**Hand-over note: visit to a steel-furniture and bracket plant**

The plant wants a six-axis industrial robot arm for arc welding, to stand in small cells. It runs the cells two shifts a day with its own fitters, and wants to change motors and belts with the arm still on its pedestal. Other plants like it bring us to about 400 arms a year. It is a mid-priced product: cost matters, but so does a stopped cell.

What they need:

- Reach 971 mm from the waist axis to the wrist's bend axis. Payload 8 kg, centred on the tool axis 100 mm off the tool face.
- Speeds of at least 290°/s at waist and shoulder, 450°/s at elbow, roll and bend, and 900°/s at the tool.
- Waist travel of ±150° and forearm roll of ±160°.
- Repeatability of ±0.1 mm.
- Arm mass 56 kg; motors 2,100 W in total.
- The pedestal top is 250 mm square, with four M12 threads on a 190 mm square. Connections may overhang at the back.
- Torches use the threads, pin and pilot of ISO 9409-1-63-4-M6. A torch lead up to 30 mm thick must pass along the tool axis.
- The controller stands apart. It gives three-phase 200 V drive outputs and 24 V for brakes. The arm must hold its pose when power fails, and know its position when power returns.
- Argon arrives at 4 bar at the base, where the plant fits its own valve before the torch hose.
- Spatter and grinding dust are everywhere. Cables hanging outside their present arms burn through.
- After a control fault, no main axis may run on into its cables.

Our works mills, turns, grinds, cuts gears, bends sheet and welds. Suppliers within reach cast, forge, mould, extrude, heat-treat, coat and build electronics, and the usual drive and bearing houses deliver to us.

**Design reasoning**

**What the load asks of each joint**

The tool face lies 109 mm from the roll axis and the tool axis 74 mm ahead of the bend axis. The payload's centre is therefore √(74² + 209²) = 222 mm from the bend axis. Link weights below are estimates.

| Joint | Holding torque at the worst pose | Rated / peak |
|---|---|---|
| Shoulder | 8 kg at 1.12 m = 88 N m; with links about 230 | 245 / 550 N m |
| Elbow | 8 kg at 0.72 m = 56 N m; with links about 92 | 98 / 230 N m |
| Roll, bend | 8 kg at 0.222 m = 17.4 N m; with wrist about 19.5 | 22 / 50 and 21 / 44 N m |

The waist carries no weight about its axis, so acceleration sizes it.

**Decisions**

1. **Cables run inside, so every joint they cross is hollow.** A motor on the waist axis would be simplest, but it blocks the way and sends the cables outside into the spatter. I put the waist motor 57.5 mm off centre and run the harness through a 23 mm bore. The forearm's harness passes a tube of 15 mm bore in the roll drive. Loose lengths of 235 and 320 mm take up the twist.

2. **The waist gears come before the reducer.** A 23-tooth pinion drives a 69-tooth gear, then a hollow 32:1 cycloidal reducer: 96:1 in all. The teeth have 0.12 mm of play. Divided by 32, that is 0.12 / 43.1 / 32 × 971 = 0.08 mm at the bend axis. With the gears after the reducer it would be 2.7 mm. The 400 W motor gives 1.27 × 96 × 0.8 = 98 N m; I rate the joint at 95.

3. **The lower arm is a fork.** A one-sided arm saves a cheek and a bearing, but motor and reducer then fill the joint and the cables must loop round it. In the fork, the far cheek sits on the reducer and the near cheek on a 100 × 125 mm ball bearing. The bearing's journal has an 84 mm bore for the harness. A web between the two drums joins the cheeks.

4. **Shoulder and elbow share one reducer frame.** The ratios are 107:1 and 70:1. The elbow's unit is larger than its torque needs, which costs mass, but journals, bearings, seals and most cup features are common. Ten M8 screws on a 60 mm circle hold each carrier: 10 × 22 kN × 0.03 m × 0.1 friction = 660 N m, against a 550 N m peak. Two 8 mm dowels back them up.

5. **I exceed the power budget at the shoulder.** A 750 W motor on 107:1 gives 2.39 × 107 × 0.8 = 205 N m, which cannot hold 230. A 124:1 ratio would just reach 237 at 290°/s, with 3% in hand. I take 1,000 W instead. The elbow needs 550 W: 1.75 × 70 × 0.8 = 98 N m.

6. **The wrist's motors stay in the forearm.** A tool motor on the wrist would need its cable to cross the bend axis. Instead, a belt turns a cross shaft inside the hollow bend reducer. A second belt turns a hypoid pinion. Its 30:1 ring gear gives 0.32 × 30 × 0.7 = 6.7 N m in one step; a 5:1 bevel pair would give 1.1 and need another reducer. Roll and bend each use a 150 W motor, an 18:24 belt and a 50:1 hollow strain-wave unit.

7. **The tool axis is offset so the torch lead passes straight through.** The spindle's bore is 35 mm. At a 74 mm offset its edge is 56.5 mm from the bend axis, outside the forearm's 46 mm round tip.

8. **The waist stop is a part that bends.** At peak torque the 17 mm 42CrMo4 pin sees 330 / 0.0925 = 3.6 kN and stays elastic. A full-speed run with the arm stretched carries about 350 J, and the drive's push adds 86. Bent through 35°, a 16 mm pin would absorb only 416 J. At 17 mm it absorbs roughly 17³/6 mm³ × 1,000 MPa × 0.61 rad = 499 J, and is then renewed. Shoulder and elbow have small urethane buffers, sized for drive torque only.

**How the pieces are made at 400 a year**

- **Main links and gear case:** sand-cast A356, treated to T6, then milled. Die-casting tools would not pay at this volume, and solid billet would mostly become chips. Walls are mainly 5 to 7 mm, with draft and 2.5 mm of stock on machined faces.
- **Cast covers:** A356 with 4 mm skins. Milled lands stop each screw, so 1.5 mm foam is always squeezed to 1 mm.
- **Reducer cups, roll plate, wrist retainer:** turned 6061-T6. One cup screw is out of step, so a cup fits one way only.
- **Journals, cross shaft, waist tube:** turned C45. The tube is induction-hardened and ground where a lip seal runs.
- **Waist gears:** hobbed 16MnCr5, case-hardened, bores ground.
- **Spindle and tool flange:** turned 42CrMo4; the spindle's seats are ground.
- **Connector box, jumper hood, lids and brackets:** laser-cut and, where needed, bent sheet. The box is 2 mm aluminium with welded corners.
- **Bought:** reducers, hypoid set, bearings, seals, belts, and servo motors with spring brakes and absolute encoders. A lithium cell keeps the turn counts.

**Wiring and gas**

Six motors with six wires each, plus one earth, fill a 37-pole socket. Encoder supply and six screened pairs fill a 22-pole one. A board in the box fans them out. Argon enters at one coupling and leaves at another. Between them a removable jumper tube joins two elbows on the box, where the plant's valve goes. A hood of 1 mm sheet steel keeps spatter off them. Inside it is 213 mm long, 58 deep and 49 high, for the valve and its fittings, and two of the lid's screws hold it.

**Order of assembly**

1. Hang the waist motor under the gear case, lower both into the base and bond in the stop pin.
2. Build tube, reducer and centre gear under the shoulder; lower it and screw it from below.
3. Ream each carrier's dowel holes through its cup on the bench. They stay a pair.
4. Fit the shoulder cup and set the fork over the drum. Add reducer, motor and cap, then the journal. It has no pilot: its bearing centres it, and its six screws are tightened last.
5. Build the elbow with its roll drive and join it likewise.
6. Add neck, forearm, bend reducer, wrist motors, wrist and belts.
7. Fit the box, draw in the harness, grease, store the encoder zeros, and close the covers.

**Repairs on the pedestal**

With the arm propped, the shoulder or elbow journal pulls out with its bearing, and the motor follows through an 82 mm square opening. The bend and tool motors come out of the forearm's side; their belts and the wrist's lie under covers. The roll motor and its belt are reached from behind, under the elbow cover.

**Check against the brief**

- **Reach:** met; 70 + 405 + 496.6 = 971.6 mm.
- **Payload:** not shown; on estimated weights the shoulder and elbow have only 7% in hand and the bend joint 1.5 N m, or 8%. Links and wrist must be weighed from the model before release, and lightened if that leaves less than a tenth. A load centred farther from the bend axis must be lighter.
- **Speeds:** met; 326, 326, 510, 518, 518 and 1,040°/s, all below 6,000 rpm at the motor.
- **Travel:** met; waist ±170°, roll ±180°. Harness life is to be tested.
- **Repeatability:** to be tested; the waist gears' play is a known share.
- **Mass:** missed; the links are estimated at 61.7 kg. The elbow needs a smaller reducer of its own, at the cost of common parts, and the castings must lose the rest of the 5.7 kg and what the taller base adds.
- **Motor power:** missed; 2,350 W. Once the links are lighter, the shoulder must take the 750 W motor on 124:1: 2,350 − 250 = 2,100 W, at 290°/s. Its 237 N m leave a tenth in hand only if the lighter arm needs no more than 215, which must be checked; so must the smaller motor's brake.
- **Pedestal:** met; the foot is 226 mm square, with 14 mm holes on 190 mm.
- **Tool face and lead:** met up to 85° of bend with the roll at zero; standard threads, pin and pilot in a 75 mm rim, and a 35 mm bore. Near 90° the roll drive's housing, 70 mm in radius, is in the way of a straight 30 mm lead (74 − 15 = 59 mm). How far the joint may bend with the lead in place must be worked out for all roll angles.
- **Holding without power:** met; the shoulder brake holds 3.8 × 107 = 407 N m, the elbow's 2.5 × 70 = 175, and those of roll and bend 0.5 × 66.7 = 33 each.
- **Position after power loss:** met by cell-backed absolute encoders.
- **Controller:** met for power, with 200 V motors and 24 V brakes. The encoders also need 5 V and six RS-485 links from it; the plant must be asked whether it has them.
- **Argon:** valve position provided; tightness at 4 bar to be tested.
- **Dust and spatter:** the arm's cables are inside, and its covers are sealed except the one underneath. Dust can reach that one through the foot's 4 mm reliefs, so it needs a gasket. The gas jumper tube lies under a steel hood, as a burnt tube would leak argon into a small cell. To be tested.
- **Control fault:** waist not shown yet. As its pin bends 35°, the skirt's rib moves on about 24 mm at a radius of 92.5, or 0.26 rad, and the drive adds 330 × 0.26 = 86 J: 350 + 86 = 436 J, against the pin's 499. But 1,000 MPa is the bar's tensile strength; at a yield of 750 MPa the pin takes only 375 J, unless it hardens as it bends. Pins must be bent to find out, and a stronger bar or thicker pin chosen if they fall short. Its seat must bear the 21 to 24 kN with which the pin resists at 1,000 MPa, which is to be tested. Shoulder and elbow missed: their buffers do not absorb a full-speed run (about 295 and 200 J). Behind them the castings should meet before the harness is reached, which is to be tested; the stop must then be renewed. The shoulder's M10 buffer screws are highly stressed, near 1,000 MPa by estimate at peak torque. Shoulder and elbow need stops that yield like the waist's pin, worked out for these runs and the drive's push; that may cost travel.
- **Repairs in place:** met for the shoulder, elbow, bend and tool motors and the three belts of the wrist; to be tested for the roll motor and its belt; missed for the waist motor, which needs the robot off its pedestal. The base and the opening at its back must be taller, by an amount to be worked out, so that the motor can drop clear and leave there; this adds mass. The stop pin still needs the robot off its pedestal and the arm off its base, but only after a control fault; the plant asks this of motors and belts alone.
- **Two-shift life:** to be tested. The pinion bearings are estimated at 40,000 h.
- **Cost:** not costed; castings, bought drives and shop hours must be priced for 400 a year before release.

**Not yet in the model that follows**

- Needed before release: shoulder and elbow stops, taller base, bottom gasket, lighter links and elbow reducer, and the 750 W shoulder motor on 124:1.

design.py (build123d, millimetres) builds the pieces and their assembly, and ends with product, the parts list, where each made piece names the folder of its shop programs. Part 1 of 5:

FILE: design.py
"""Six-axis arc-welding robot arm: 971 mm reach, 8 kg payload, hollow offset wrist. It faces -x."""

import functools
import math
from collections import namedtuple

from build123d import *


# ---------------------------------------------------------------- axes
SHOULDER_AT = (-70, 380)  # x, z of the shoulder axis
ARM_LENGTH = 405
ROLL_OFFSET = 40
BEND_X = -495  # along the roll axis, from the elbow
TOOL_X = -74  # the tool axis passes ahead of the bend axis
ARM_LEAN, ELBOW_LIFT = 29, 8.5
SHOULDER_RANGE, ELBOW_RANGE, BEND_RANGE = (-155, 90), (-68, 182), (-68, 172)
STOP_LATE = 0.5  # degrees past the end of its range at which a joint meets its buffer

# ---------------------------------------------------------------- shop sizes
STOCK = 2.5  # on cast faces that are machined
DRAFT = 1.2  # drums and cheeks swell a little toward their parting
LEAD_IN = 0.5
SEAL_RAMP, SEAL_RAMP_ANGLE = {28: 1.25, 40: 1.5, 65: 2}, 29  # the lead-in of a shaft for a lip seal, ISO 6194
INDEX_W, INDEX_DEPTH = 3, 1  # the grooves that line up at the zero of a wrist axis
GATE_FLAT = 0.8  # milled off where a runner met a cast face
PLAY, WIDE_PLAY = 0.04, 0.12  # taken off a spigot that slips into its pilot: to 100 across, and over
TIGHT = 0.005  # the middle of k6 on a small shaft
BOND = 0.03  # room for retaining compound round a bearing
PRESS = 0.03  # the interference of a steel pin or tube in a casting
GASKET_T, GASKET_FREE = 1, 1.5  # self-adhesive foam on each cover, squeezed by a third
LAND_D, SPACER_D, SPACER_BORE = 7.5, 7.1, 5.1  # at each screw a cast cover stands on a land, and a sheet cover on a clinched spacer
LID_T = 2
PITCH = {3: 0.5, 4: 0.7, 5: 0.8, 6: 1, 8: 1.25, 10: 1.5, 12: 1.75}
TAP_DRILL = {3: 2.5, 4: 3.3, 5: 4.2, 6: 5, 8: 6.8, 10: 8.5, 12: 10.2}
CLEAR = {3: 3.4, 4: 4.5, 5: 5.5, 6: 6.6, 8: 9, 12: 14}
HEAD_D = {3: 5.5, 4: 7, 5: 8.5, 6: 10, 8: 13, 10: 16, 12: 18}
CLINCH_HOLE, SUNK_HEAD = {3: 4.2, 4: 5.4}, 2.24
SEAT_D = {3: 6.5, 4: 8, 5: 10, 6: 11, 8: 14}
BEND_K = 0.38  # sheet is bent at an inner radius of one thickness


def polar(r, angle, about=(0, 0)):
    return (about[0] + r * math.cos(math.radians(angle)), about[1] + r * math.sin(math.radians(angle)))


def circle_of(count, d, start=0, about=(0, 0)):
    return [polar(d / 2, start + 360 * k / count, about) for k in range(count)]


def corners(width, height, about=(0, 0)):
    return [(about[0] + i * width / 2, about[1] + j * height / 2) for i in (-1, 1) for j in (-1, 1)]


# ---------------------------------------------------------------- bought drives
Motor = namedtuple("Motor", "frame pilot circle screw flange stator brake_d brake encoder_d encoder shaft_d shaft key")
WAIST_MOTOR = Motor(80, 70, 90, 5, 8, 50, 62, 27, 48, 21, 14, 35, 5)
SHOULDER_MOTOR = Motor(80, 70, 90, 5, 8, 84, 62, 30, 48, 21, 19, 35, 6)
ELBOW_MOTOR = Motor(80, 70, 90, 5, 8, 60, 62, 30, 48, 21, 14, 30, 5)
ROLL_MOTOR = Motor(40, 30, 46, 4, 6, 66, 38, 28, 36, 18, 8, 25, 2)
WRIST_MOTOR = Motor(60, 50, 70, 4, 6, 36, 48, 24, 40, 18, 8, 29, 2)
BEND_MOTOR = WRIST_MOTOR._replace(stator=42)
MOTOR_PILOT_H, INPUT_WEB = 2.5, 10
KEY, KEY_L, KEY_SEAT, KEY_GROOVE = 2, 8, 1.2, 1  # the pulleys' keys, DIN 6885
Wave = namedtuple("Wave", "case_d case_screws output_d output_screws length")
ROLL_WAVE = Wave(90, circle_of(12, 82, 15), 70, circle_of(8, 56, 22.5), 34)
BEND_WAVE = Wave(80, circle_of(8, 72, 22.5), 60, circle_of(6, 46), 30)
WAVE_FLANGE, WAVE_SHAFT_D, WAVE_BORE, WAVE_SHAFT = 12, 25, 19, 27
WAIST_BEARING, JOURNAL_BEARING, SHAFT_BEARING, SPINDLE_BEARING = (35, 47, 7), (100, 125, 13), (8, 19, 6), (60, 78, 10)
DEEP_GROOVE = 0.8  # the balls of a journal bearing locate its outer ring, which is free to slide in its cheek
TUBE_SEAL, INPUT_SEAL, TOP_SEAL, FLANGE_SEAL = (28, 38, 6), (28, 40, 7), (40, 50, 5), (65, 73, 4)
O_RING_CORD, O_RING_GROOVE = 2, (2.7, 1.6)
WAIST_O_RING, CYCLO_O_RING, MOTOR_O_RING, WAVE_O_RING, SIGHT_O_RING, CAP_O_RING = 134, 84, 74, 52, 15, 106
STOP_PIN_D, STOP_PIN_L, SLEEVE_BORE = 12, 40, 11.7
PIPE_D, PIPE_L, PIPE_THREAD, GREASE_WAY = 9, 17, 6, 5  # the pipes that bring a grease port out through a casting

# ---------------------------------------------------------------- base (heights above the floor)
FOOT, FOOT_T, FOOT_CORNER = 226, 13, 18
FOOT_RELIEF_W, FOOT_RELIEF = 120, 4  # it stands on its four corners
FOOT_BOLTS = corners(190, 190)
FOOT_DOWELS = [(-104, -68), (-104, 68)]
BASE_R, BASE_TOP, BASE_WALL = 109.5, 184, 7
TUNNEL_W, BOX_X = 142, 121
DECK_UNDER, DECK_TOP, DECK_BORE, DECK_SEAT, DECK_D = 154, 168, 140, 170, 198
BOTTOM_OPENING, BOTTOM_COVER_D, BOTTOM_RECESS = 178, 202, 5
BOTTOM_SCREWS = circle_of(4, 192, 45)
SERVICE_W, SERVICE_H, SERVICE_Z, SERVICE_Y, SERVICE_T = 110, 78, 47, -113, 2
SERVICE_SCREWS, BRACKET_SCREWS = corners(94, 62), corners(32, 28)
RATING_W, RATING_H, RATING_Z, RATING_Y = 62, 14, 110, -109
RATING_SCREWS = [(-26, 0), (26, 0)]
FRONT_SCREWS = [(-102.5, 24, 112), (-105.5, 5, 118), (-104.5, -14, 112), (-100, -32, 112)]
ZERO_W, ZERO_H, ZERO_T, ZERO_Z, ZERO_Y = 42, 36, 6, 166, -104
ZERO_SCREWS = corners(22, 16)
BOX_WINDOW, BOX_WINDOW_Z = (96, 104), 76
BOX_SCREWS = corners(112, 110, (0, 85))
# The waist's stop pin is tough and stands free above the deck: a run at full speed (350 J and the drive's push) bends it some 30 degrees, and it is then renewed. It has room for 35
WAIST_STOP_R, WAIST_STOP_ANGLE = 92.5, 150
WAIST_PIN_D, WAIST_PIN_SEAT, WAIST_PIN_FREE, WAIST_PIN_ROOM = 17, 54, 46, 44
WAIST_BOSS_D, WAIST_BOSS_L, WAIST_BUFFER_D, WAIST_BUFFER_L = 32, 62, 17, 13
WAIST_RIB_W, WAIST_RIB_Z, WAIST_RIB_ROOT = 13, 203, 217  # in the skirt, opposite the pin
DECK_NOTCH, DECK_SEAL_T, DECK_SEAL_BITE = WAIST_MOTOR.frame + 11, 3, 0.65  # round the waist motor's pad

# ---------------------------------------------------------------- waist drive
GEAR_MODULE, PINION_TEETH, GEAR_TEETH, GEAR_Z, GEAR_W, BACKLASH = 1.25, 23, 69, 148, 12, 0.06
WAIST_MOTOR_AT = (GEAR_MODULE * (PINION_TEETH + GEAR_TEETH) / 2, 0)
PINION_HUB_D, PINION_HUB, PINION_SET_Z, KEYWAY = 24, 9, -5, 2.3
CASE_UNDER, CASE_FLOOR, CASE_TOP = 127, 146, 176
TUBE_SEAL_Z = CASE_FLOOR - WAIST_BEARING[2] - 1 - TUBE_SEAL[2]
WAIST_CASE_D, WAIST_SPIGOT_D, WAIST_CARRIER_D, WAIST_FLANGE, WAIST_TOP, WAIST_SEAT_Z = 166, 128, 110, 20, 220, 186
WAIST_CASE_SCREWS = circle_of(12, 154, 15)[1:-1]
WAIST_CARRIER_SCREWS = circle_of(8, 84, 22.5)
GEAR_SCREWS = circle_of(4, 50, 45)
WAIST_FILLER, DRAIN_Y, DRAIN_Z, DRAIN_L = polar(48, -38), 54, 147, 54  # grease goes in under the hatch, and out at the base's far side
WAIST_TUBE_D, WAIST_TUBE_BORE, TUBE_COLLAR = 28, 23, 3
LOWER_TIE_Z, UPPER_TIE_Z, TIE_GAP = 55, 270, 6

# ---------------------------------------------------------------- connector box
BOX_W, BOX_DEPTH, BOX_TOP, BOX_UNDER, BOX_FLAT, BOX_SLOPE, BOX_T = 224, 132, 180, 2, 66, 60, 2
SLOPE_LENGTH = (BOX_DEPTH - BOX_FLAT) / math.cos(math.radians(BOX_SLOPE))
BOX_KNEE = BOX_TOP - SLOPE_LENGTH * math.sin(math.radians(BOX_SLOPE))
TAB_W, TAB_L, TAB_HOLE, BOX_RIM, BOX_SEAL_W = 22, 20, 13, 11, 5  # the rim under the lid, its tabs and its foam strip
TAB_TOP, TAB_SLOPE, TAB_BACK = 36, 104, 30  # along each face of the lid
HOOD_T, HOOD_FRONT, HOOD_WALL, HOOD_HALF, HOOD_H, HOOD_DEPTH, HOOD_DROP = 1, 28, 42.5, 105, 50, 60, 47  # over the gas jumper; its foot lies under the lid's top screws
OUTLET_X, OUTLET_YS, SPARE_PORT_AT = 52, (-76, 16), (55, -96)
INLET_AT, INLET_YS = 68, (-90, 60)
SOCKET_AT, MOTOR_SOCKET_Y, ENCODER_SOCKET_Y = 29, -48, 48
SOCKET_W, SOCKET_THREAD, SOCKET_D, SOCKET_SCREWS = 50.8, 44.45, 42, corners(39.7, 39.7)  # MIL-DTL-5015 box receptacle MS3102, shell 28
BOARD_W, BOARD_L, BOARD_T, BOARD_AT, BOARD_SCREWS = 64, 96, 1.6, (BOX_X + 50, 52), corners(56, 88)
DATA_PAIRS = [[f"DATA{axis}_A", f"DATA{axis}_B", "SCREEN"] for axis in range(1, 7)]
LINK_NETS = ["+5V_IN", "+5V_IN", "GND", "GND", *sum(DATA_PAIRS, [])]
ENCODER_NETS = [net for pair in DATA_PAIRS for net in ("+5V", "GND", "BAT", "GND", *pair)]
ENCODER_PINS = len(ENCODER_NETS) // 6
ENCODER_PLUGS = {"J2": ENCODER_NETS[: 3 * ENCODER_PINS] + ["GND"] * 3, "J3": ENCODER_NETS[3 * ENCODER_PINS :] + ["GND"] * 5}  # spare pins tell the plugs apart
BATTERY_AT = (50, 143)  # behind the box's front, above the floor
CORNER_PLATE, CORNER_PLATE_AT, CORNER_SCREW = (22, 58), (BOX_X + 119, 32), (0, 23)
EARTH_STUDS, LID_EARTH_AT = [(-88, 50), (-72, 78), (-88, 108)], (104, -20)  # one lead to a stud

# ---------------------------------------------------------------- shoulder
SKIRT_R, SKIRT_UNDER, SKIRT_TOP, SHOULDER_FLOOR = 112, 187, 232, 236
COLUMN_HALF, COLUMN_FRONT, COLUMN_BACK, COLUMN_KNEE, HATCH_SLOPE = 64, -95, 94, 258, 33
LUG_X, LUG_HALF, LUG_Z, LUG_H = -134, 60, 203, 26
LUG_SCREWS = [(-121, 209), (-111, 202), (-127, 200)]
SHOULDER_STOPS = [(-78, 269), (-14, 261)]  # the arm meets them a degree past its range
STOP_BLEND, STOP_PAD_R, STOP_WALL = 8, 22, 12  # each boss blends into the column, whose wall has a pad behind it
COLUMN_PLUGS = [(-54, 271), (56, 262)]
POINTER_W, POINTER_H, POINTER_Z, POINTER_Y = 34, 16, 196, -110.5
POINTER_SCREWS = [(-11, 3), (11, 3)]
HATCH_AT, HATCH_SINK, HATCH_L, HATCH_W, HATCH_OPENING, HATCH_SCREWS = 51, 2, 76, 102, (54, 74), corners(60, 86)
UPPER_BRACKET_SCREWS = [(40, 0), (50, 0)]
BUFFER_D, BUFFER_L, BUFFER_Y, DOG_D, DOG_L = 22, 11, -81, 14, 11
DRUM_PLUGS = [(141, 64), (154, 64), (168, 64), (181, 64), (155, 13), (216, -45), (236, 28)]  # angle and y

# ---------------------------------------------------------------- shoulder and elbow joints (y across the arm)
DRUM_R, DRUM_WALL, DRUM_NEAR, DRUM_FAR = 80, 6, -80, 76
CUP_END, CUP_D, CUP_BORE, MOTOR_Y, CARRIER_Y = 88, 130, 118, 42, 58
DOG_ANGLE, SHOULDER_CUP_TURN = 173, 60  # degrees from +x toward +z
CUP_SCREWS = [polar(72, DOG_ANGLE + angle) for angle in (22.5, 67.5, 112.5, 157.5, 202.5, 247.5, 288, 337.5)]  # one is out of step, so that a cup fits one way only
ZERO_PIN_D, ZERO_PIN_R, ZERO_PIN_ANGLE = 6, 74, 50  # at a joint's zero a pin goes through a plugged hole in the far cheek into the cup
OUTLET_R, OUTLET_Y, SHOULDER_OUTLET, ELBOW_OUTLET = 37.5, 52, 0, 270  # where spent grease leaves each cup
CYCLO_D, CYCLO_BODY_D, CYCLO_CARRIER_D, CYCLO_FLANGE, CYCLO_END, CYCLO_SEAT_Y = 133, 113, 94, 10, 117.5, 96
CYCLO_CAP_Y, CAP_FLANGE, CAP_O_RING_Y, FILLER_Y = CYCLO_END + 3, 3, CYCLO_END - 3, CYCLO_END + 1
CYCLO_CASE_SCREWS, CARRIER_HOLES = circle_of(12, 123, 15), circle_of(12, 60, 15)
# Ten screws hold a carrier on its cup against the drive's peak, and two dowels take an emergency stop
CARRIER_DOWELS, CARRIER_DOWEL_D, CARRIER_DOWEL_L, CARRIER_DOWEL_PROUD = CARRIER_HOLES[1::6], 8, 22, 9
CYCLO_CARRIER_SCREWS = [hole for hole in CARRIER_HOLES if hole not in CARRIER_DOWELS]
# The journal has no pilot: its bearing centres it in the cheek, and then it is screwed tight. It comes off with its bearing
JOURNAL_D, JOURNAL_T, JOURNAL_BORE = 124, 2.5, 84
JOURNAL_SCREWS, PULLER_THREADS = [polar(46, angle) for angle in (37, 53, 135, 225, 307, 323)], circle_of(2, 92, 90)  # from the keeper's finger
MOTOR_WAY, CABLE_NOTCH, DRUM_FLANGE = 82, (50, 21, 18), 14  # the motor comes out through the drum's near flange, while the harness lies in the notch
KEEPER_T, KEEPER_BEND_R, KEEPER_TIE = 2, 39.2, (32.2, 0, 85)
SHOULDER_TIE, ELBOW_TIE = SHOULDER_CUP_TURN + 225, 135  # degrees from +x toward +z
COLLAR_D, RING_D, RING_Y = 136, 156, (DRUM_NEAR, -70.5)

# ---------------------------------------------------------------- lower arm (x rearward, z from the shoulder axis)
ARM_END_R, ARM_BACK, ARM_FRONT, ARM_THROAT = 82, 127, -10, 114
CHEEK_NEAR, CHEEK_FAR, ARM_RIM, ARM_HALF, ARM_WALL, COVER_SKIN = -84, 91, 117, 128, 6, 4
CYCLO_Y = 102
BEARING_Y = CHEEK_NEAR - JOURNAL_BEARING[2]
WEB = [(160, 205), (129, 215), (57, 85, 30), (-14, 104, 26), (2, 190, 200), (-3, 258, 20), (60, 262, 80), (160, 295)]  # between the cheeks
WEB_BLEND = 6
INDEX_LUG_W, INDEX_LUG_R, INDEX_LUG_Y = 12, (82, 87), (-100, -72)  # on the near cheek; it reaches over the elbow's ring
WEB_ROOM = [(118, 208, 10), (54, 92, 24), (-7, 108.5, 20), (8, 190, 206), (3.5, 252.5, 14), (61, 256, 86), (116, 274, 6)]
WEB_WINDOW, WEB_WINDOW_D, ARM_GATE = (42, 195), 56, (124.8, 233)
ARM_PANEL = [(84, 280, 6), (65, 222, 30), (59, 154, 5), (96, 150, 8), (108, 190, 20), (106, 272, 8)]
ARM_COVER_SCREWS = [(-40, -60), (71, -19), (-34, 70), (-1, 185), (117, 186), (74, 417), (-43, 462), (-29, 326)]
ACCESSORY_HOLES = [(6, 468), (-10, 457), (-46, 423), (-62, 410), (92, 293), (63, 145), (92, 141)]
ELBOW_DOG_W, ELBOW_DOG_R, ELBOW_DOG_SCREWS = 30, (73, 96), [(-8, 0), (8, 0)]  # let into the cup's rim
ELBOW_STOP_R, ELBOW_BUFFER_D, ELBOW_BUFFER_L = 93, 24, 13
ELBOW_STOP_LAG = STOP_LATE + math.degrees(math.asin((ELBOW_DOG_W + ELBOW_BUFFER_D) / 2 / ELBOW_STOP_R))
ELBOW_STOPS = [polar(ELBOW_STOP_R, DOG_ANGLE - end - way * ELBOW_STOP_LAG, (0, ARM_LENGTH)) for end, way in zip(ELBOW_RANGE, (-1, 1))]
ZERO_PINS = [polar(ZERO_PIN_R, ZERO_PIN_ANGLE), polar(ZERO_PIN_R, -ZERO_PIN_ANGLE, (0, ARM_LENGTH))]
ARM_TIES, ARM_EARTH_AT, ARM_TIE_Y = [(88, 175), (88, 235)], (56, 246), -98

# ---------------------------------------------------------------- elbow and roll drive (x along the roll axis)
BARREL_R, BARREL_WALL, BARREL_FRONT, BARREL_BACK, ELBOW_COVER_H = 70, 5, -83, 82, 13
BARREL_BORE, BARREL_OPENING = 108, 106
BARREL_PLUG, BARREL_PLUG_Y = (-56, 82), 66  # threads for a wire feeder, and for two lifting eyes
CHIN_SCREWS = [(-40, -64.5), (40, -64.5)]
BARREL_BLIND, NECK_BLIND = (-18, 133), (-245, 203)  # plugged threads for cable clamps: x, and degrees from +y toward +z
ELBOW_PLUG_ANGLE, ELBOW_PLUG_Y = 177, -64
ELBOW_COVER_SCREWS = circle_of(4, 122, 45)
ROLL_PLATE_FRONT, ROLL_SEAT_X, ROLL_NOTCH_W, ROLL_NOTCH_DEPTH = -95, -93, 22, 3
ROLL_ZERO_PIN, ROLL_ZERO_D = polar(65, 125), 4  # at the roll's zero a pin goes through marker and neck into the plate
ROLL_PLATE_SCREWS = [polar(62, angle) for angle in (40, 140, 200, 250, 290, 340)]
ROLL_POSTS, POST_X, POST_L, ROLL_MOTOR_PLATE_T = [(-35, 20), (35, 20)], -80, 25, 4
ROLL_TUBE_D, ROLL_TUBE_BORE, ROLL_TUBE_END = 18, 15, -64
ROLL_TIE = (48, 4.5, 10.6)  # just inside the elbow cover

# ---------------------------------------------------------------- belts: HTD 5M, 9 wide
BELT_PITCH, BELT_W, BELT_BACK, PITCH_LINE = 5, 9, 1.6, 0.57
SMALL_TEETH, LARGE_TEETH, PULLEY_W, PULLEY_FLANGE, SET_SCREW_Z, SET_SCREW_ANGLE = 18, 24, 11, 0.8, 5.5, 120
GROOVE_R, GROOVE_DEPTH, GROOVE_FLANK, TOOTH_TIP_R = 1.56, 2.16, 6, 0.48  # the H5M groove of ISO 13050
ROLL_CENTRES, BEND_CENTRES, TWIST_CENTRES, WRIST_CENTRES = 39.7, 99.9, 167.5, 82.5  # belts of 185, 305, 425 and, over its idler, 265
ROLL_PULLEY_X, BEND_PULLEY_Y, TWIST_PULLEY_Y, WRIST_PULLEY_Y, PULLEY_GAP = -77, -42, -54, 66, 4

# ---------------------------------------------------------------- neck and forearm
BELL_BACK, BELL_FRONT, NECK_R, NECK_FLANGE_R, NECK_FLANGE_X, NECK_END = -97, -115, 48, 62, -238, -252
BELL_SEAT_D = 116
NECK_WALL_X = ROLL_SEAT_X - ROLL_WAVE.length
NECK_SCREWS, NECK_DOWELS = corners(30, 104), [(0, -46), (0, 46)]
MARKER_SCREWS, SHIELD_SCREWS = [polar(65, angle) for angle in (100, 150)], [(-46, -26), (-46, 26)]
FORE_NEAR, FORE_FAR, FORE_HALF, FORE_WAIST, FORE_FRONT, TIP_R, TIP_FAR = -36, 48, 60, (-400, 58), -438, 46, -10
FORE_CORNER = 50
FORE_WALL, FORE_REAR_WALL, BEND_SEAT_Y = 5, 12, -26
FORE_COVER_BACK, FORE_COVER_H, FORE_COVER_LIP, FORE_COVER_SCALLOP = -268, 34, 5, 19
FORE_COVER_SCREWS = [(BEND_X - 38, 0), (-443, -45), (-443, 45), (-280, -51), (-280, 51)]
FORE_LID_SCREWS = [(-410, -48), (-410, 48), (-345, -50), (-345, 50), (-268, -50), (-268, 50)]
WRIST_MOTOR_XS = (BEND_X + BEND_CENTRES, BEND_X + TWIST_CENTRES)
MOTOR_PLATE, MOTOR_PLATE_T, MOTOR_PLATE_SCREWS = (63, 86), 4, corners(36, 75)
FORE_TIE_X, FORE_TIE_Y = -258, -5.5
TIE_PLATE_SCREWS = [(20, -9), (20, 9)]  # from the tie

# ---------------------------------------------------------------- wrist (from the bend axis)
HUB_R, HUB_NEAR, LINK_END_R, BELT_COVER_H = 44, -8, 26, 26
PINION_BOSS_R, BELT_COVER_INSET = 30, 1.2
SHAFT_NEAR, SHAFT_FAR = TWIST_PULLEY_Y + PULLEY_GAP, WRIST_PULLEY_Y - PULLEY_GAP  # the outer faces of the bearings
HUB_FAR = SHAFT_FAR - 0.2  # the bearings stand proud, so that their keepers clamp them
RING_R, RING_TOP, RING_UNDER, RETAINER_T = 51, -45, -93, 7
HYPOID_OFFSET = 20
# The pinion runs in two 40 degree angular-contact bearings, back to back and set apart, so that their load centres lie 30 apart
PINION_BEARING, PINION_SPACING = (10, 30, 9), 4
PINION_FLOOR = SHAFT_FAR - 2 * PINION_BEARING[2] - PINION_SPACING
PINION_KEEPER_D, PINION_KEEPER_SCREWS = 47, circle_of(4, 37, 45)
SHIM = 0.3  # picked from 0.2 to 0.5 behind ring and pinion, to set their mesh
BEARING_SHIM = 0.5  # picked so that it stands 0.02 above the spindle's shoulder, and the ring gear clamps the bearings
PINION_AT = (TOOL_X + HYPOID_OFFSET, -math.sqrt(WRIST_CENTRES**2 - (TOOL_X + HYPOID_OFFSET) ** 2))
WRIST_BELT_ANGLE = math.degrees(math.atan2(PINION_AT[1], PINION_AT[0]))
RING_GEAR_D, RING_GEAR_Z, RING_GEAR_SCREWS = 72, -75, circle_of(6, 48, 30)
SPINDLE_BORE, SPINDLE_END = 35, -101
RING_PLUG_ANGLE, RING_PLUG_Z = 210, -68
RETAINER_SCREWS = circle_of(6, 92, 0)
# The tool face has the threads, pin hole and recess of ISO 9409-1-63-4-M6, in a smaller rim.
FLANGE_D, FLANGE_T, FLANGE_PILOT, FLANGE_THREADS, FLANGE_PIN = 75, 8, 40, circle_of(4, 63, 45), polar(31.5, 0)
FLANGE_SCREWS = [polar(25.5, angle) for angle in (22.5, 90, 157.5, 202.5, 270, 337.5)]
FLANGE_DOWEL, RETAINER_GAP = polar(25.5, 180), 0.6
RETAINER_O_RING = SPINDLE_BEARING[1]  # it lies round the lower bearing, and closes the retainer's gap against the gear's grease
GEAR_COVER, GEAR_COVER_AT, GEAR_COVER_Y, GEAR_COVER_SCREWS = (54, 40), (TOOL_X, -68), -53, corners(42, 28)
BELT_COVER_SCREWS = [polar(36.5, WRIST_BELT_ANGLE + angle) for angle in (-80, 80, 180)]
WRIST_KEEPER_D, WRIST_KEEPER_T, WRIST_KEEPER_SCREWS = 37, 3, circle_of(3, 27, 90)
IDLER_BEARING, IDLER_AT, IDLER_THROW, IDLER_LIFT = (12, 32, 10), (38.5, 11.9), 1.5, 5  # along and across the wrist belt, on an eccentric bush
IDLER_COLLAR_D, IDLER_COLLAR_T, IDLER_FLATS = 16, 3, 13


def pulley_r(teeth):
    return round(teeth * BELT_PITCH / (2 * math.pi) - PITCH_LINE, 2)


# ================================================================ features
ON_BASE, UNDER_TOP = (Align.CENTER, Align.CENTER, Align.MIN), (Align.CENTER, Align.CENTER, Align.MAX)
Feature = namedtuple("Feature", "kind places sizes")
FEATURES = []


def piece(make):
    """Builds a piece once, and leaves on it the list of its machined features for the shop."""

    @functools.cache
    def made():
        FEATURES.clear()
        part = make()
        part.features = list(FEATURES)
        return part

    return made


def feature(kind, places=(), **sizes):
    FEATURES.append(Feature(kind, list(places), sizes))


def on(way, level, points=((0, 0),), about=(0, 0)):
    """Places on a face that looks along way ("+X" to "-Z"); a point gives the two other coordinates."""
    axis = "XYZ".index(way[1])
    normal = tuple(int(way[0] + "1") * (k == axis) for k in range(3))
    moved = [(u + about[0], v + about[1]) for u, v in points]
    return [Plane((*p[:axis], level, *p[axis:]), (0, 1, 0) if axis == 0 else (1, 0, 0), normal).location for p in moved]


def radial(r, angle, y, about=(0, 0)):
    """A place on a drum about y that looks outward, at an angle from +x toward +z."""
    return Pos(about[0], 0, about[1]) * Rot(0, -angle, 0) * on("+X", r, [(y, 0)])[0]


def side(y):
    """The sketch plane (x, z) at y; it looks along -y."""
    return Plane.XZ.offset(-y)


def outline(points):
    """A polygon; a third number rounds that corner."""
    turn = sum(a[0] * b[1] - a[1] * b[0] for a, b in zip(points, [*points[1:], points[0]]))
    with BuildSketch() as sketch:
        Polygon(*[p[:2] for p in (points if turn > 0 else points[::-1])], align=None)
        for u, v, radius in (p for p in points if len(p) > 2):
            fillet(sketch.vertices().sort_by_distance((u, v, 0))[0], radius)
    return sketch.face()


def oval(r0, r1, centres, angle=0):
    """The outline round two circles, the first at the origin."""
    touch = math.degrees(math.acos((r0 - r1) / centres))
    far = polar(centres, angle)
    with BuildSketch() as sketch:
        with BuildLine():
            first = ThreePointArc(polar(r0, angle + touch), polar(r0, angle + 180), polar(r0, angle - touch))
            second = ThreePointArc(polar(r1, angle - touch, far), polar(r1, angle, far), polar(r1, angle + touch, far))
            Line(first @ 1, second @ 0)
            Line(second @ 1, first @ 0)
        make_face()
    return sketch.face()


def round_body(profile):
    """A profile of (radius, height) revolved about z."""
    with BuildPart() as body:
        revolve(Plane.XZ * outline(profile), Axis.Z)
    return body.part


def revolved(profile, axis="Z", at=(0, 0), mode=Mode.ADD):
    with Locations(*on("+" + axis, 0, [at])):
        add(round_body(profile), mode=mode)


def tapered(face, way, length, angle=DRAFT, mode=Mode.ADD):
    """A face drawn out along way, narrowing by the draft."""
    face = face if face.normal_at().dot(Vector(way)) > 0 else -face
    extrude(face, length, taper=angle, mode=mode)


def hollowed(face, way, length, angle, radius):
    """A cast pocket with a rounded floor."""
    with BuildPart(mode=Mode.PRIVATE) as room:
        tapered(face, way, length, angle)
        fillet(room.faces().sort_by(Axis((0, 0, 0), way))[-1].edges(), radius)
    add(room.part, mode=Mode.SUBTRACT)


def drafted(face, near, far, parting=0):
    """An outline in (x, z) drawn both ways from the parting."""
    tapered(side(parting) * face, (0, -1, 0), parting - near)
    tapered(side(parting) * face, (0, 1, 0), far - parting)


def bosses(places, d, height):
    """Cast bosses whose tops lie at the places."""
    with Locations(*places):
        Cone(d / 2 + height * math.tan(math.radians(1.5)), d / 2, height, align=UNDER_TOP)


def sunk(places, profile):
    with Locations(*places):
        add(round_body(profile), mode=Mode.SUBTRACT)


def faced(places, length, width, stock=STOCK + 1):
    feature("face", places, length=length, width=width, stock=stock)
    with Locations(*places):
        Box(length, width, stock, align=ON_BASE, mode=Mode.SUBTRACT)


def landed(way, level, screws, path):
    """A faced rim, milled down along its path by the gasket's thickness, round a land at each screw."""
    place, lands = on(way, level), on(way, level, screws)
    feature("rim", place, path=path, lands=lands, d=LAND_D, depth=GASKET_T)
    with BuildPart(mode=Mode.PRIVATE) as layer:
        with Locations(*place):
            Box(1200, 1200, GASKET_T, align=UNDER_TOP)
        with Locations(*lands):
            Cylinder(LAND_D / 2, GASKET_T, align=UNDER_TOP, mode=Mode.SUBTRACT)
    add(layer.part, mode=Mode.SUBTRACT)


def bored(places, d, depth, cored=0, fit=False):
    """A round recess. cored: the diameter that is open already; fit: an H7 seat with a lead-in."""
    feature("bore", places, d=d, depth=depth, cored=cored, fit=fit)
    mouth = [(d / 2, -LEAD_IN), (d / 2 + LEAD_IN, 0)] if fit else [(d / 2, 0)]
    sunk(places, [(0, 0), (0, -depth), (d / 2, -depth), *mouth])


def grooved(places, bore):
    """The groove for an O-ring in a face."""
    d, (width, depth) = bore + O_RING_CORD, O_RING_GROOVE
    feature("groove", places, d=d, width=width, depth=depth)
    sunk(places, [((d - width) / 2, 0), ((d - width) / 2, -depth), ((d + width) / 2, -depth), ((d + width) / 2, 0)])


def spigot(places, d, depth, cleared):
    """A round spigot with a lead-in, cut free out to the diameter cleared."""
    feature("spigot", places, d=d, depth=depth, cleared=cleared)
    sunk(places, [(d / 2 - LEAD_IN, 0), (d / 2, -LEAD_IN), (d / 2, -depth), (cleared / 2, -depth), (cleared / 2, 0)])


def pocket(places, length, width, radius, depth):
    feature("pocket", places, length=length, width=width, radius=radius, depth=depth)
    with BuildSketch(*places) as sketch:
        RectangleRounded(length, width, radius)
    extrude(sketch.sketch, -depth, mode=Mode.SUBTRACT)


def indexed(places, length, stock=0):
    """An index groove along the place's y."""
    pocket([p * Pos(0, 0, stock) for p in places], INDEX_W, length, 1.2, INDEX_DEPTH + stock)


def key_seats(d, heights):
    pocket([p * Rot(0, 0, 90) for p in on("+X", d / 2 + 0.1, [(0, z) for z in heights])], KEY_L + 0.2, KEY, 0.9, KEY_SEAT + 0.1)


def drill_point(d, depth):
    return [(0, 0), (0, -depth - 0.3 * d), (d / 2, -depth)]


def drilled(places, d, depth):
    feature("drill", places, d=d, depth=depth + 0.5)
    sunk(places, [*drill_point(d, depth + 0.5), (d / 2, 0)])


def spotfaced(places, d, depth):
    feature("spotface", places, d=d, depth=depth)
    with Locations(*places):
        Cylinder(d / 2, depth, align=UNDER_TOP, mode=Mode.SUBTRACT)


def counterbored(places, screw, seat, depth):
    drilled(places, CLEAR[screw], depth)
    spotfaced(places, SEAT_D[screw], seat)


def countersunk(places, screw, depth):
    """For an ISO 10642 head."""
    r, mouth = CLEAR[screw] / 2, SUNK_HEAD * screw / 2
    feature("countersink", places, d=2 * mouth, core=2 * r, deep=depth + 1)
    sunk(places, [(0, 0), (0, -depth), (r, -depth), (r, r - mouth), (mouth, 0)])


def tapped(places, d, depth, deep=0):
    """A metric thread, drilled three pitches deeper or more."""
    core, deep = TAP_DRILL[d], max(depth + 3 * PITCH[d], deep)
    feature("tap", places, d=d, depth=depth, core=core, deep=deep)
    sunk(places, [*drill_point(core, deep), (core / 2, -depth), (d / 2, -depth), (d / 2, 0)])


def reamed(places, d, depth):
    core, deep = round(d - 0.2, 1) if d < 13 else round(d) - 0.5, depth + 1
    feature("ream", places, d=d, depth=depth, core=core, deep=deep)
    sunk(places, [*drill_point(core, deep), (core / 2, -depth), (d / 2, -depth), (d / 2, 0)])


def stepped(steps, inward, ramps=()):
    """The line of steps (diameter, from, to), with a lead-in on each edge that stands out; at the heights in ramps it is a lip seal's."""
    line = []
    for k, (d, start, end) in enumerate(steps):
        for z, other, way in ((start, k - 1, 1), (end, k + 1, -1)):
            proud = not 0 <= other < len(steps) or (d - steps[other][0]) * inward > 0
            edge = SEAL_RAMP[d] if proud and z in ramps else min(LEAD_IN, 0.3 * (end - start))
            run = round(edge / math.tan(math.radians(SEAL_RAMP_ANGLE)), 2) if z in ramps else edge
            line += [(d / 2 - inward * edge, z), (d / 2, z + way * run)][::way] if proud else [(d / 2, z)]
    return line


def turned(outside, inside=(), ramps=()):
    """A lathe piece about z from its outer and inner steps."""
    outer, inner = stepped(outside, 1, ramps), stepped(inside, -1)
    feature("turn", outer=outer, inner=inner)
    revolved(outer + (inner[::-1] or [(0, outer[-1][1]), (0, outer[0][1])]))


def bend_loss(t, angle=90):
    """How far a bend's line lies inside the outer corner of the bent sheet."""
    return 2 * t * math.tan(math.radians(angle / 2)) - math.radians(angle) * (1 + BEND_K) * t / 2


def sheet(flat, t, bends=(), base=(0, 0)):
    """Sheet metal from its flat. Each bend (from, to, angle) folds what lies left of its line; outer flanges come first."""
    feature("sheet", flat=flat.face(), t=t, bends=bends, base=base)
    zones, folds = [], []
    for start, end, angle in bends:
        along, allowance = Vector(end) - Vector(start), math.radians(abs(angle)) * (1 + BEND_K) * t
        line = Plane((Vector(start) + Vector(end)) / 2, along, (0, 0, 1))
        root = line.origin - line.y_dir * allowance / 2
        hinge = Axis(root + Vector(0, 0, 2 * t if angle > 0 else -t), along * angle)
        swing = Pos(hinge.position) * Location((0, 0, 0), hinge.direction, abs(angle)) * Pos(-hinge.position - line.y_dir * allowance)
        section = Face.make_rect(along.length, t, Plane(root + Vector(0, 0, t / 2), along, line.y_dir))
        zones.append(Face.make_rect(along.length, allowance, line))
        folds.append((root - line.y_dir * 0.1, root + line.y_dir * (allowance + 0.1), swing, Solid.revolve(section, abs(angle), hinge)))
    panels = flat.face().cut(*zones).faces() if zones else flat.faces()
    panel_at = lambda point: next(k for k, panel in enumerate(panels) if panel.is_inside(point))
    places, solids = {}, []
    for before, after, swing, corner in reversed(folds):
        held = places.get(panel_at(before), Location())
        places[panel_at(after)] = held * swing
        solids.append(held * corner)
    add([places.get(k, Location()) * Solid.extrude(panel, (0, 0, t)) for k, panel in enumerate(panels)] + solids)


def pierced(points, d):
    """Round holes in the open sketch."""
    with Locations(*points):
        Circle(d / 2, mode=Mode.SUBTRACT)


# ================================================================ castings
# A skin is the casting's outside with its machining stock; a room is what its core leaves free, out to the prints.
@functools.cache
def base_skin():
    with BuildPart() as skin:
        with BuildSketch(Plane.XY.offset(-STOCK), mode=Mode.PRIVATE) as foot:
            RectangleRounded(FOOT, FOOT, FOOT_CORNER)
        tapered(foot.sketch.face(), (0, 0, 1), FOOT_T + STOCK + 1.6, 2)
        top_r = BASE_R - (BASE_TOP - FOOT_T) * math.tan(math.radians(DRAFT))
        revolved([(0, FOOT_T), (BASE_R + 2.8, FOOT_T + 1), (BASE_R, FOOT_T + 5, 6), (top_r, BASE_TOP + STOCK), (0, BASE_TOP + STOCK)])
        floor, half, back = Plane.XY.offset(-STOCK), TUNNEL_W / 2, BOX_X + STOCK + 3.2
        tapered(floor * outline([(40, -half), (back, -half, 5), (back, half, 5), (40, half)]), (0, 0, 1), BASE_TOP + 2 * STOCK)
        # the pads of both plates run down to the foot
        for width, y, top in ((SERVICE_W + 8, SERVICE_Y - 4, SERVICE_Z + SERVICE_H / 2 + 3), (RATING_W + 8, RATING_Y - 4, RATING_Z + RATING_H / 2 + 2)):
            tapered(floor * outline([(-width / 2, -60), (-width / 2, y, 4), (width / 2, y, 4), (width / 2, -60)]), (0, 0, 1), top + STOCK)
    return skin.part


WAIST_STOP = Rot(0, 0, WAIST_STOP_ANGLE) * Pos(WAIST_STOP_R, 0, DECK_TOP)


@functools.cache
def base_room():
    with BuildPart() as room:
        r, low, high, mouth, bore = BASE_R - BASE_WALL, FOOT_T + 3, DECK_UNDER - 1, BOTTOM_OPENING / 2, DECK_BORE / 2 - STOCK
        well = DECK_D / 2 - STOCK
        revolved([(0, -40), (mouth - 2, -40), (mouth, -STOCK), (mouth + 0.5, low), (r, low, 4), (r - 3, high, 6), (bore, high), (bore, DECK_TOP + STOCK),
                  (well, DECK_TOP + STOCK, 3), (well, BASE_TOP + STOCK), (well - 3, BASE_TOP + 30), (0, BASE_TOP + 30)])
        half = TUNNEL_W / 2 - BASE_WALL
        tapered(Plane.XY.offset(low) * outline([(40, -half), (BOX_X - 10, -half, 4), (BOX_X - 10, half, 4), (40, half)]), (0, 0, 1), high - low)
        with BuildSketch(Plane.XY.offset(high - 1)):
            with Locations(WAIST_MOTOR_AT):
                RectangleRounded(WAIST_MOTOR.frame + 6, WAIST_MOTOR.frame + 6, 10)
        extrude(amount=BASE_TOP + 20 - high, taper=DRAFT)
        flank = WAIST_BOSS_D / 2
        boss = outline([(flank, -flank - 4), (-flank, -flank, 12), (-flank, flank, 12), (flank, flank + 4)])
        tapered(WAIST_STOP * boss, (0, 0, -1), WAIST_BOSS_L, mode=Mode.SUBTRACT)  # leaves the boss of the stop pin
    return room.part


FRONT_SEATS = [on("-X", x, [(y, z)])[0] for x, y, z in FRONT_SCREWS]
DRAIN_PORT, DRAIN_MOUTH = (on("+Y", y, [(0, DRAIN_Z)])[0] for y in (DRAIN_Y, DRAIN_Y + DRAIN_L))


@piece
def make_base():
    with BuildPart() as base:
        add(base_skin())
        add(base_room(), mode=Mode.SUBTRACT)
        # underside
        faced(on("-Z", 0, [(7, 0)]), FOOT + 20, FOOT + 14)
        faced([p * Rot(0, 0, turn) for p in on("-Z", FOOT_RELIEF) for turn in (0, 90)], FOOT + 34, FOOT_RELIEF_W, FOOT_RELIEF + 0.5)
        bored(on("-Z", 0), BOTTOM_COVER_D + 2, BOTTOM_RECESS, cored=BOTTOM_OPENING - 4)
        tapped(on("-Z", BOTTOM_RECESS, BOTTOM_SCREWS), 4, 13)
        drilled(on("-Z", 0, FOOT_BOLTS), CLEAR[12], FOOT_T + 1)
        reamed(on("-Z", 0, FOOT_DOWELS), 8, 8)
        spotfaced(on("-Z", DECK_UNDER - 2, WAIST_CASE_SCREWS), 13, 2)
        # deck, notched for the waist motor
        faced(on("+Z", BASE_TOP, [(7, 0)]), FOOT + 10, 2 * BASE_R)
        bored(on("+Z", BASE_TOP), DECK_SEAT, BASE_TOP - DECK_TOP, cored=DECK_BORE - 8)
        bored(on("+Z", DECK_TOP), DECK_BORE, DECK_TOP - DECK_UNDER + 2, cored=DECK_BORE - 8, fit=True)
        pocket(on("+Z", BASE_TOP, [WAIST_MOTOR_AT]), DECK_NOTCH, DECK_NOTCH, 10, BASE_TOP - DECK_UNDER + 2)
        drilled(on("+Z", DECK_TOP, WAIST_CASE_SCREWS), CLEAR[6], DECK_TOP - DECK_UNDER)
        # the stop pin's room to bend, its seat, and a hole to drive it out by
        pocket([WAIST_STOP * Pos(0, 0, BASE_TOP - DECK_TOP)], WAIST_PIN_D + 1, WAIST_PIN_ROOM, 8.5, BASE_TOP - DECK_TOP)
        reamed([WAIST_STOP], WAIST_PIN_D + BOND, WAIST_PIN_SEAT)
        drilled([WAIST_STOP], 8, WAIST_BOSS_L + 1)
        spotfaced(on("+Z", FOOT_T + 2, FOOT_BOLTS), 27, 2)
        # near side
        faced(on("-Y", SERVICE_Y, [(0, SERVICE_Z - 2)]), SERVICE_W + 12, SERVICE_H + 20, 5)
        pocket(on("-Y", SERVICE_Y, [(0, SERVICE_Z)]), 72, 54, 10, 20)
        tapped(on("-Y", SERVICE_Y, SERVICE_SCREWS, (0, SERVICE_Z)), 4, 8)
        pocket(on("-Y", RATING_Y - 4, [(0, RATING_Z - 2)]), RATING_W + 24, 36, 7, 4)
        tapped(on("-Y", RATING_Y, RATING_SCREWS, (0, RATING_Z)), 3, 6)
        faced(on("-Y", ZERO_Y, [(0, ZERO_Z + 2)]), ZERO_W + 20, ZERO_H + 6)
        tapped(on("-Y", ZERO_Y, ZERO_SCREWS, (0, ZERO_Z)), 4, 10.5)
        # front: threads for the user's earth strap and cable clamp
        spotfaced([seat * Pos(0, 0, 5) for seat in FRONT_SEATS], SEAT_D[5], 5)
        tapped(FRONT_SEATS, 5, 9)
        # back, for the connector box
        faced(on("+X", BOX_X, [(0, BASE_TOP / 2)]), TUNNEL_W + 6, BASE_TOP + 6, STOCK + 4)
        pocket(on("+X", BOX_X, [(0, BOX_WINDOW_Z)]), *BOX_WINDOW, 12, 14)
        tapped(on("+X", BOX_X, BOX_SCREWS), 5, 15)
        drilled([DRAIN_MOUTH], PIPE_D + 1, 16)
    return base.part


CASE_BACK = WAIST_MOTOR_AT[0] + WAIST_MOTOR.frame / 2 + 2


@functools.cache
def gear_case_skin():
    with BuildPart() as skin:
        r, top, under, parting, neck = WAIST_CASE_D / 2, CASE_TOP + STOCK, CASE_UNDER - STOCK, DECK_TOP - STOCK, DECK_BORE / 2 + STOCK
        revolved([(0, under), (54, under, 4), (55.5, DECK_TOP - 10, 4), (neck - 0.5, DECK_TOP - 10), (neck, parting), (r, parting), (r - 0.5, top), (0, top)])
        with BuildSketch(Plane.XY.offset(parting), mode=Mode.PRIVATE) as pad:
            with Locations(WAIST_MOTOR_AT):
                RectangleRounded(WAIST_MOTOR.frame + 4, WAIST_MOTOR.frame + 4, 10)
        tapered(pad.sketch.face(), (0, 0, -1), parting - under)
        tapered(pad.sketch.face(), (0, 0, 1), top - parting)
    return skin.part


def gear_case_room():
    return round_body([(0, CASE_FLOOR + STOCK), (44, CASE_FLOOR + STOCK, 4), (45, CASE_TOP + STOCK), (43, CASE_TOP + 35), (0, CASE_TOP + 35)])


def motor_screws(motor, about=(0, 0)):
    return circle_of(4, motor.circle, 45, about)


@piece
def make_gear_case():
    with BuildPart() as case:
        add(gear_case_skin())
        add(gear_case_room(), mode=Mode.SUBTRACT)
        faced(on("-Z", CASE_UNDER, [(22, 0)]), 160, 114)
        bored(on("-Z", CASE_UNDER, [WAIST_MOTOR_AT]), WAIST_MOTOR.pilot, MOTOR_PILOT_H + 0.5, fit=True)
        bored(on("-Z", CASE_UNDER, [WAIST_MOTOR_AT]), 36, WAIST_MOTOR.shaft + 2)
        grooved(on("-Z", CASE_UNDER, [WAIST_MOTOR_AT]), MOTOR_O_RING)
        tapped(on("-Z", CASE_UNDER, motor_screws(WAIST_MOTOR, WAIST_MOTOR_AT)), 5, 10)
        # the spigot and the flange's underside, round to the motor pad
        feature("arc", on("-Z", DECK_TOP - 12), d=DECK_BORE - WIDE_PLAY, depth=12, width=18, gap=43)
        with BuildSketch(Plane.XY.offset(DECK_TOP)):
            SlotArc(CenterArc((0, 0), (DECK_BORE - WIDE_PLAY + 18) / 2, 43, 360 - 2 * 43, mode=Mode.PRIVATE), 18)
        extrude(amount=-12, mode=Mode.SUBTRACT)
        pocket(on("-Z", DECK_TOP - 12, [(5, -51), (5, 51)], WAIST_MOTOR_AT), 38, 14, 6.5, 12)
        faced(on("+Z", CASE_TOP, [(8, 0)]), WAIST_CASE_D + 22, WAIST_CASE_D + 4)
        bored(on("+Z", CASE_TOP), WAIST_SPIGOT_D, 5.5, cored=86, fit=True)
        bored(on("+Z", CASE_TOP - 5.5), 94, CASE_TOP - 5.5 - CASE_FLOOR)
        bored(on("+Z", CASE_FLOOR), WAIST_BEARING[1], WAIST_BEARING[2], fit=True)
        bored(on("+Z", CASE_FLOOR - WAIST_BEARING[2]), 42, 1)
        bored(on("+Z", TUBE_SEAL_Z + TUBE_SEAL[2]), TUBE_SEAL[1], TUBE_SEAL[2], fit=True)
        bored(on("+Z", TUBE_SEAL_Z), WAIST_TUBE_D + 2, TUBE_SEAL_Z - CASE_UNDER + 0.5)
        pocket(on("+Z", CASE_TOP, [(CASE_BACK - GATE_FLAT + 10, 0)]), 20, 100, 9.5, CASE_TOP - CASE_FLOOR + 2)
        drilled(on("+Z", CASE_TOP, WAIST_CASE_SCREWS), CLEAR[6], CASE_TOP - DECK_TOP + STOCK)
        spotfaced([DRAIN_PORT * Pos(0, 0, 2)], PIPE_D + 2, 2)
        tapped([DRAIN_PORT], PIPE_THREAD, 10)
    return case.part


def drum_r(y):
    """A joint's drum is drafted from its middle."""
    return DRUM_R + 1.3 - y * math.tan(math.radians(DRAFT))


def drum_room(at=(0, 0)):
    r, near, far, flange = DRUM_R - DRUM_WALL, MOTOR_WAY / 2 - 2, CUP_D / 2 - STOCK, DRUM_NEAR + DRUM_FLANGE
    revolved([(0, DRUM_NEAR - 35), (near - 2, DRUM_NEAR - 35), (near, flange), (58, flange), (64, -60), (r - 0.5, -60, 5), (r + 1, 0), (r - 0.5, 58, 5), (far, 58),
              (far - 2, DRUM_FAR + 35), (0, DRUM_FAR + 35)], "Y", at)

def drum_seats(at, turn, tie):
    """Seats for the reducer cup on the far side, and for the journal on the near side."""
    cup, finger = (Pos(at[0], 0, at[1]) * Rot(0, -angle, 0) for angle in (turn, tie))
    bored(on("+Y", DRUM_FAR + STOCK + 0.5, [at]), 2 * DRUM_R + 4, STOCK + 0.5, cored=CUP_D - 12)
    bored(on("+Y", DRUM_FAR, [at]), CUP_D, 19, cored=CUP_D - 12, fit=True)
    tapped([cup * p for p in on("+Y", DRUM_FAR, CUP_SCREWS)], 6, 12.5)
    bored(on("-Y", DRUM_NEAR - STOCK - 0.5, [at]), 2 * DRUM_R + 4, STOCK + 0.5, cored=MOTOR_WAY - 10)
    pocket([cup * p for p in on("-Y", DRUM_NEAR)], MOTOR_WAY, MOTOR_WAY, 10, DRUM_FLANGE + 1)
    pocket([finger * p for p in on("-Y", DRUM_NEAR, [(CABLE_NOTCH[0], 0)])], *CABLE_NOTCH[1:], 6.5, DRUM_FLANGE + 4)
    tapped([finger * p for p in on("-Y", DRUM_NEAR, JOURNAL_SCREWS)], 4, 12.5)


SHOULDER_DRAIN, ELBOW_DRAIN = radial(DRUM_R + 1, SHOULDER_CUP_TURN + SHOULDER_OUTLET, OUTLET_Y, SHOULDER_AT), radial(DRUM_R + 1, ELBOW_OUTLET, OUTLET_Y)
DRUM_PLUG_SEATS = [radial(drum_r(abs(y)), angle, y, SHOULDER_AT) for angle, y in DRUM_PLUGS]
HATCH = Plane((COLUMN_BACK, 0, COLUMN_KNEE)).location * Rot(0, HATCH_SLOPE, 0) * Pos(-HATCH_AT, 0, -HATCH_SINK)


def shoulder_half(way):
    """Skirt, column and drum with their blends, on the side of the parting that way (1 or -1) names."""
    under, knee, end = SKIRT_UNDER - STOCK, COLUMN_KNEE + STOCK + 1, STOCK + (DRUM_FAR if way > 0 else -DRUM_NEAR)
    with BuildPart(mode=Mode.PRIVATE) as column:
        crest = (-30, knee + (COLUMN_BACK + 30) * math.tan(math.radians(HATCH_SLOPE)))
        shape = outline([(COLUMN_FRONT, 195, 20), (COLUMN_BACK, 195, 20), (COLUMN_BACK, knee, 20), (*crest, 20), (COLUMN_FRONT, crest[1] + 10, 20)])
        tapered(side(-way * COLUMN_HALF) * Face(shape.outer_wire().offset_2d(drum_r(0) - drum_r(COLUMN_HALF))), (0, way, 0), 2 * COLUMN_HALF)
        fillet(column.faces().filter_by(Plane.XZ).edges(), 14)
    with BuildPart() as half:
        revolved([(0, under - 3), (SKIRT_R, under), (SKIRT_R, SKIRT_TOP - 2, 20), (0, SKIRT_TOP + 4)])
        add(column.part)
        fillet(half.edges(Select.NEW), 12)
        revolved([(0, -way * end), (drum_r(-end), -way * end), (drum_r(end), way * end), (0, way * end)], "Y", SHOULDER_AT)
        fillet(half.edges(Select.NEW), 8)
        split(bisect_by=Plane((0, 0, 0), z_dir=(0, way, 0)))
    return half.part


@functools.cache
def shoulder_skin():
    with BuildPart() as skin:
        add([shoulder_half(1), shoulder_half(-1)])
        low, high = LUG_Z - LUG_H / 2, LUG_Z + LUG_H / 2
        drafted(outline([(LUG_X, low, 9), (-80, low), (-80, high + 2), (LUG_X, high, 11)]), -LUG_HALF, LUG_HALF)
        bosses(on("-Y", BUFFER_Y - 1.5, SHOULDER_STOPS), BUFFER_D + 2, 28)
        fillet(skin.edges(Select.NEW), STOP_BLEND)
    return skin.part


def waist_rib():
    """It meets the waist buffer, and is held on three sides: by a pad above, a buttress inside, and the skirt."""
    with BuildPart() as rib:
        for inner, outer, width, under in ((58, SKIRT_R + 4, 56, WAIST_RIB_ROOT), (70.5, 80.5, 30, WAIST_RIB_Z), (75, SKIRT_R, WAIST_RIB_W, WAIST_RIB_Z)):
            with Locations(((inner + outer) / 2, 0, under)):
                Box(outer - inner, width, SKIRT_TOP - under, align=ON_BASE)
        fillet(rib.edges().filter_by(Axis.Z).sort_by_distance((WAIST_STOP_R, 0, WAIST_RIB_Z))[:2], 3)
        fillet(rib.faces().filter_by(Plane.XY).sort_by(Axis.Z)[1].inner_wires()[0].edges(), 2.5)
    return rib.part


@functools.cache
def shoulder_room():
    with BuildPart(mode=Mode.PRIVATE) as column:
        front, back, knee = COLUMN_FRONT + 6, COLUMN_BACK - 6, COLUMN_KNEE - 7
        crest = (-40, knee + (back + 40) * math.tan(math.radians(HATCH_SLOPE)))
        drafted(outline([(front, SHOULDER_FLOOR, 9), (back, SHOULDER_FLOOR, 9), (back, knee, 8.5), (*crest, 9), (front, crest[1], 9)]), 8 - COLUMN_HALF, COLUMN_HALF - 6)
        fillet(column.faces().filter_by(Plane.XZ).edges(), 6)
        with Locations(*on("+Y", -COLUMN_HALF, SHOULDER_STOPS)):
            Cone(STOP_PAD_R + 2 * STOP_WALL, STOP_PAD_R, STOP_WALL, align=ON_BASE, mode=Mode.SUBTRACT)
    with BuildPart() as room:
        r, seat = SKIRT_R - 6, WAIST_TOP - 4 - STOCK
        revolved([(0, SKIRT_UNDER - 38), (r, SKIRT_UNDER - 35), (r, SKIRT_TOP - 9, 14), (64, SKIRT_TOP - 8, 4), (62, seat), (0, seat)])
        add(waist_rib(), rotation=(0, 0, WAIST_STOP_ANGLE - 180), mode=Mode.SUBTRACT)
        add(column.part)
        with Locations((30, 0, SHOULDER_FLOOR)):
            Box(70, 16, 4, align=ON_BASE)  # the flat under the upper bracket
        with Locations(HATCH * Pos(0, 0, -8)):
            Cone(HATCH_OPENING[0] / 2 - STOCK, HATCH_OPENING[0] / 2 - STOCK - 2, 7, align=ON_BASE)  # thins the wall where the hand hole is milled
        drum_room(SHOULDER_AT)
    return room.part


@piece
def make_shoulder():
    with BuildPart() as shoulder:
        add(shoulder_skin())
        add(shoulder_room(), mode=Mode.SUBTRACT)
        # underside: the seat on the waist reducer
        bored(on("-Z", SKIRT_UNDER - 4), 2 * SKIRT_R + 4, 4, cored=166)
        bored(on("-Z", WAIST_TOP - 7), 130, 3)
        bored(on("-Z", WAIST_TOP - 4), WAIST_CARRIER_D, 4, fit=True)
        bored(on("-Z", WAIST_TOP), WAIST_TUBE_D + 5, TUBE_COLLAR)
        bored(on("-Z", WAIST_TOP + TUBE_COLLAR), WAIST_TUBE_D, SHOULDER_FLOOR - WAIST_TOP, fit=True)
        drilled(on("-Z", WAIST_TOP, [WAIST_FILLER]), PIPE_D + 1, SHOULDER_FLOOR - WAIST_TOP + 1)
        tapped(on("-Z", WAIST_TOP, WAIST_CARRIER_SCREWS), 8, 19)
        tapped(on("-Z", WAIST_TOP, UPPER_BRACKET_SCREWS), 4, 18)
        pocket(on("-Z", SKIRT_UNDER, [(-SKIRT_R - 21, 0)]), 40, 2 * LUG_HALF - 44, 12, LUG_H + 8)  # parts the two lugs
        pocket(on("-Z", SKIRT_UNDER, [(SKIRT_R - GATE_FLAT + 10, 0)]), 20, 60, 9.5, 34)
        drum_seats(SHOULDER_AT, SHOULDER_CUP_TURN, SHOULDER_TIE)
        drilled([SHOULDER_DRAIN], PIPE_D + 1, 12)
        tapped(DRUM_PLUG_SEATS, 4, 5.5)
        # near side: buffers, plugged holes for the user's cable clamps, seat of the zero pointer
        bored(on("-Y", BUFFER_Y - 3, SHOULDER_STOPS), BUFFER_D + 4, 3)
        tapped(on("-Y", BUFFER_Y, SHOULDER_STOPS), 10, 22, STOP_WALL - COLUMN_HALF - BUFFER_Y + 1)
        tapped(on("-Y", -COLUMN_HALF - 2, COLUMN_PLUGS), 8, 16)
        spotfaced(on("-Y", -LUG_HALF, LUG_SCREWS), SEAT_D[4], 2)
        tapped(on("-Y", 2 - LUG_HALF, LUG_SCREWS), 4, 8)
        pocket(on("-Y", -SKIRT_R - 1, [(0, POINTER_Z)]), POINTER_W + 16, 50, 7, SKIRT_R + 1 + POINTER_Y)
        tapped(on("-Y", POINTER_Y, POINTER_SCREWS, (0, POINTER_Z)), 3, 6)
        # hand hole in the sloped back
        pocket([HATCH * Pos(0, 0, HATCH_SINK + 4.5)], HATCH_L + 2, 2 * COLUMN_HALF + 22, 10, HATCH_SINK + 4.5)
        pocket([HATCH], *HATCH_OPENING, 10, 11)
        tapped([HATCH * Pos(p) for p in HATCH_SCREWS], 4, 13)
    return shoulder.part


@functools.cache
def arm_outline(inset=0):
    """Two round ends joined by the bow of the back and the hollow of the front."""
    half, end, blend = ARM_LENGTH / 2, ARM_END_R - inset, 16
    back_r = (ARM_BACK**2 + half**2 - ARM_END_R**2) / (2 * (ARM_BACK - ARM_END_R))
    touch = -math.degrees(math.atan2(half, back_r - ARM_BACK))
    hub = polar(ARM_END_R + blend, ARM_THROAT + 12)
    reach = ARM_FRONT - blend - hub[0]
    front_r = (reach**2 + (half - hub[1]) ** 2) / (2 * reach)
    leave = -math.degrees(math.asin((half - hub[1]) / front_r))
    upper = lambda p: (p[0], ARM_LENGTH - p[1])
    round_end = [polar(end, touch), polar(end, -120), polar(end, ARM_THROAT + 12)]
    throat = [round_end[2], polar(blend + inset, (ARM_THROAT - 168 + leave) / 2, hub), polar(blend + inset, leave, hub)]
    with BuildSketch() as sketch:
        with BuildLine():
            for arc in (round_end, throat):
                ThreePointArc(*arc)
                ThreePointArc(*map(upper, arc))
            ThreePointArc(round_end[0], (ARM_BACK - inset, half), upper(round_end[0]))
            ThreePointArc(throat[2], (ARM_FRONT + inset, half), upper(throat[2]))
        make_face()
    return sketch.face()


ARM_ENDS = [(0, 0), (0, ARM_LENGTH)]
ARM_TIE_SCREWS = [(x + across, z + way * along) for (x, z), way in zip(ARM_TIES, (1, -1)) for along, across in TIE_PLATE_SCREWS]
